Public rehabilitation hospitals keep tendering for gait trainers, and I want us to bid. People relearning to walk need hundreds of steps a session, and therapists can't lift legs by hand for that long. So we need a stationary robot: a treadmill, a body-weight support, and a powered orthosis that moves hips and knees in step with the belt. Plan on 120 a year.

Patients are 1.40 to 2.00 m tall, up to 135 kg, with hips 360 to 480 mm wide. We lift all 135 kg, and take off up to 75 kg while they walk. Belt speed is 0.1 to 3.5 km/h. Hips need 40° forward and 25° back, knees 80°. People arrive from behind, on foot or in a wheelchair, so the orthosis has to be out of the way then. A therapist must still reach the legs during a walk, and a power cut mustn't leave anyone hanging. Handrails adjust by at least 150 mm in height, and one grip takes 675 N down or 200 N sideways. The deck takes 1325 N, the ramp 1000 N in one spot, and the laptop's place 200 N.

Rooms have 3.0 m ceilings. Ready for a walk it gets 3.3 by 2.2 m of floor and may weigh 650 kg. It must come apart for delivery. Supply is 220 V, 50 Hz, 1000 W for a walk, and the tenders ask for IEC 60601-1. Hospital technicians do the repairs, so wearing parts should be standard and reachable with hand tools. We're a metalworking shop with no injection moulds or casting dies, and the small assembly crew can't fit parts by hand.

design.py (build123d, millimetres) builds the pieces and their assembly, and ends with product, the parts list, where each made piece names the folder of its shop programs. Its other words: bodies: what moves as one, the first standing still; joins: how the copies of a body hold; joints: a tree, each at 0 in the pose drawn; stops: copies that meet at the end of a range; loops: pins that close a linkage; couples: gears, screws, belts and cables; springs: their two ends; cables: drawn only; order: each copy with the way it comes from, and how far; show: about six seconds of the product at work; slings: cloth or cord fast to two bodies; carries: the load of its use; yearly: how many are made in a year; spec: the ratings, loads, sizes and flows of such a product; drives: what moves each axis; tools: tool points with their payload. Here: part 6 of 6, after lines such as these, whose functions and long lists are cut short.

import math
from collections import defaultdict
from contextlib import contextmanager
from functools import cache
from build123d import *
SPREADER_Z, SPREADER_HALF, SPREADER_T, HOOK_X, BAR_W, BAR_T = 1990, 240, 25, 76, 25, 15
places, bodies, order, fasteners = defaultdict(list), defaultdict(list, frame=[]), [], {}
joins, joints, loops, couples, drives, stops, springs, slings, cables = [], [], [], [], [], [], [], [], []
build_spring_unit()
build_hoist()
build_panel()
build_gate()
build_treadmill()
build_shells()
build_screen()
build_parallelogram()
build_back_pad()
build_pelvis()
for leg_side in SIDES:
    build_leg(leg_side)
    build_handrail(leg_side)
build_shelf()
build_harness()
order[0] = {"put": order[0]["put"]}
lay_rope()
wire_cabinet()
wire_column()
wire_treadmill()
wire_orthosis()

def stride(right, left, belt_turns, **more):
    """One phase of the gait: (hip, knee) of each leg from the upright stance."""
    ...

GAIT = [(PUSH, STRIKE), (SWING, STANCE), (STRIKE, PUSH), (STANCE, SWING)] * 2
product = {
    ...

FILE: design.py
    # Supply: 220 V 50 Hz: inlet with 12.5 A fuse, two-pole switch and filter (16 A), 2000 VA isolating transformer (9.1 A), breaker; an insulation monitor watches the secondary.
    # Earth: inlet to a stud on the base plate, and from there to studs on the panel, the treadmill's frame, the carrier, the lower link and the gate's mast.
    # 220 V 9 A: two contactors in series, six servo drives (hips and knees 400 W, 2.8 A, 8.4 A peak; trim 200 W, 1.6 A; belt 750 W, 4.2 A, 12.6 A peak: motor currents, drawn from the drives' capacitors).
    # A walk takes about 730 W, 970 VA. With the belt at its rating (630 W), four joints at 55 N m and a mean 100 deg/s (450 W), trim (60 W) and 24 V (200 W) it is 1790 VA.
    # 24 V 25 A: power supply to laptop (3 A), safety relay, coils, controller, joint boards, fan and screen (2 A), and through both contactors to the DC drives of winch (16 A) and preload (5 A), which run in turn.
    # Each motor has one hybrid cable with its encoder's cores (servos 4 x 0.75 mm2, DC motors 2 x 2.5 mm2) from its own drive; the winch's passes the lowering relay, and also feeds its brake.
    # Hips and knees: four such cables, one for 24 V and CAN, and the earth run in the conduit (bore 23) to the junction box, and from there to each motor and joint board.
    # A joint board reads its angle sensor and anchor pin. The controller reads the load pin (it stops the winch on a slack rope), winch's limit switch, knob, pendant and light barrier,
    # and talks CAN to drives, joint boards and laptop. Both stop buttons, the insulation monitor and the controller's trip output lie in the safety relay's two channels:
    # it drops both contactors and, by its own cable, the safe torque off inputs of all eight drives; the winch's brake closes.
    # Emergency lowering: battery 24 V 5 Ah, kept full by the charger. While the red lever is held, it pulls in the lowering relay, which takes the winch's motor and brake off their drive
    # and puts them on the battery, paying out at 60 mm/s (6 A). This needs no mains, drive, contactor or controller, and works with a stop button pressed.
    "cables": cables,
    # Screws, studs and nuts on whatever moves, and all set screws, go in with thread locker; those of the cuff clamps have a nylon patch.
    "order": order,
    "tools": [{"on": "Spreader bar-1", "at": [0, 0, SPREADER_Z], "payload_kg": 135}],
    "carries": [{"on": ["Spreader bar-1"], "newtons": 1325}],
    "show": [{"move": {"winch": -40, "preload": -170, "lift": 1.5}, "seconds": 1}]
            + [stride(*legs, 1.2 * (k + 1), trim=12 * (-1) ** k, lift=1.5 + k % 2) for k, legs in enumerate(GAIT)],
    "spec": {"grams": 560000, "volts": 220, "watts": 1000,
             "loads": [{"on": copy, "newtons": newtons, "way": [0, 0, -1]} for copy, newtons in (("Right grip tube-1", 675), ("Ramp plank-2", 1000), ("Deck-1", 1325), ("Shelf-1", 200))]},
}
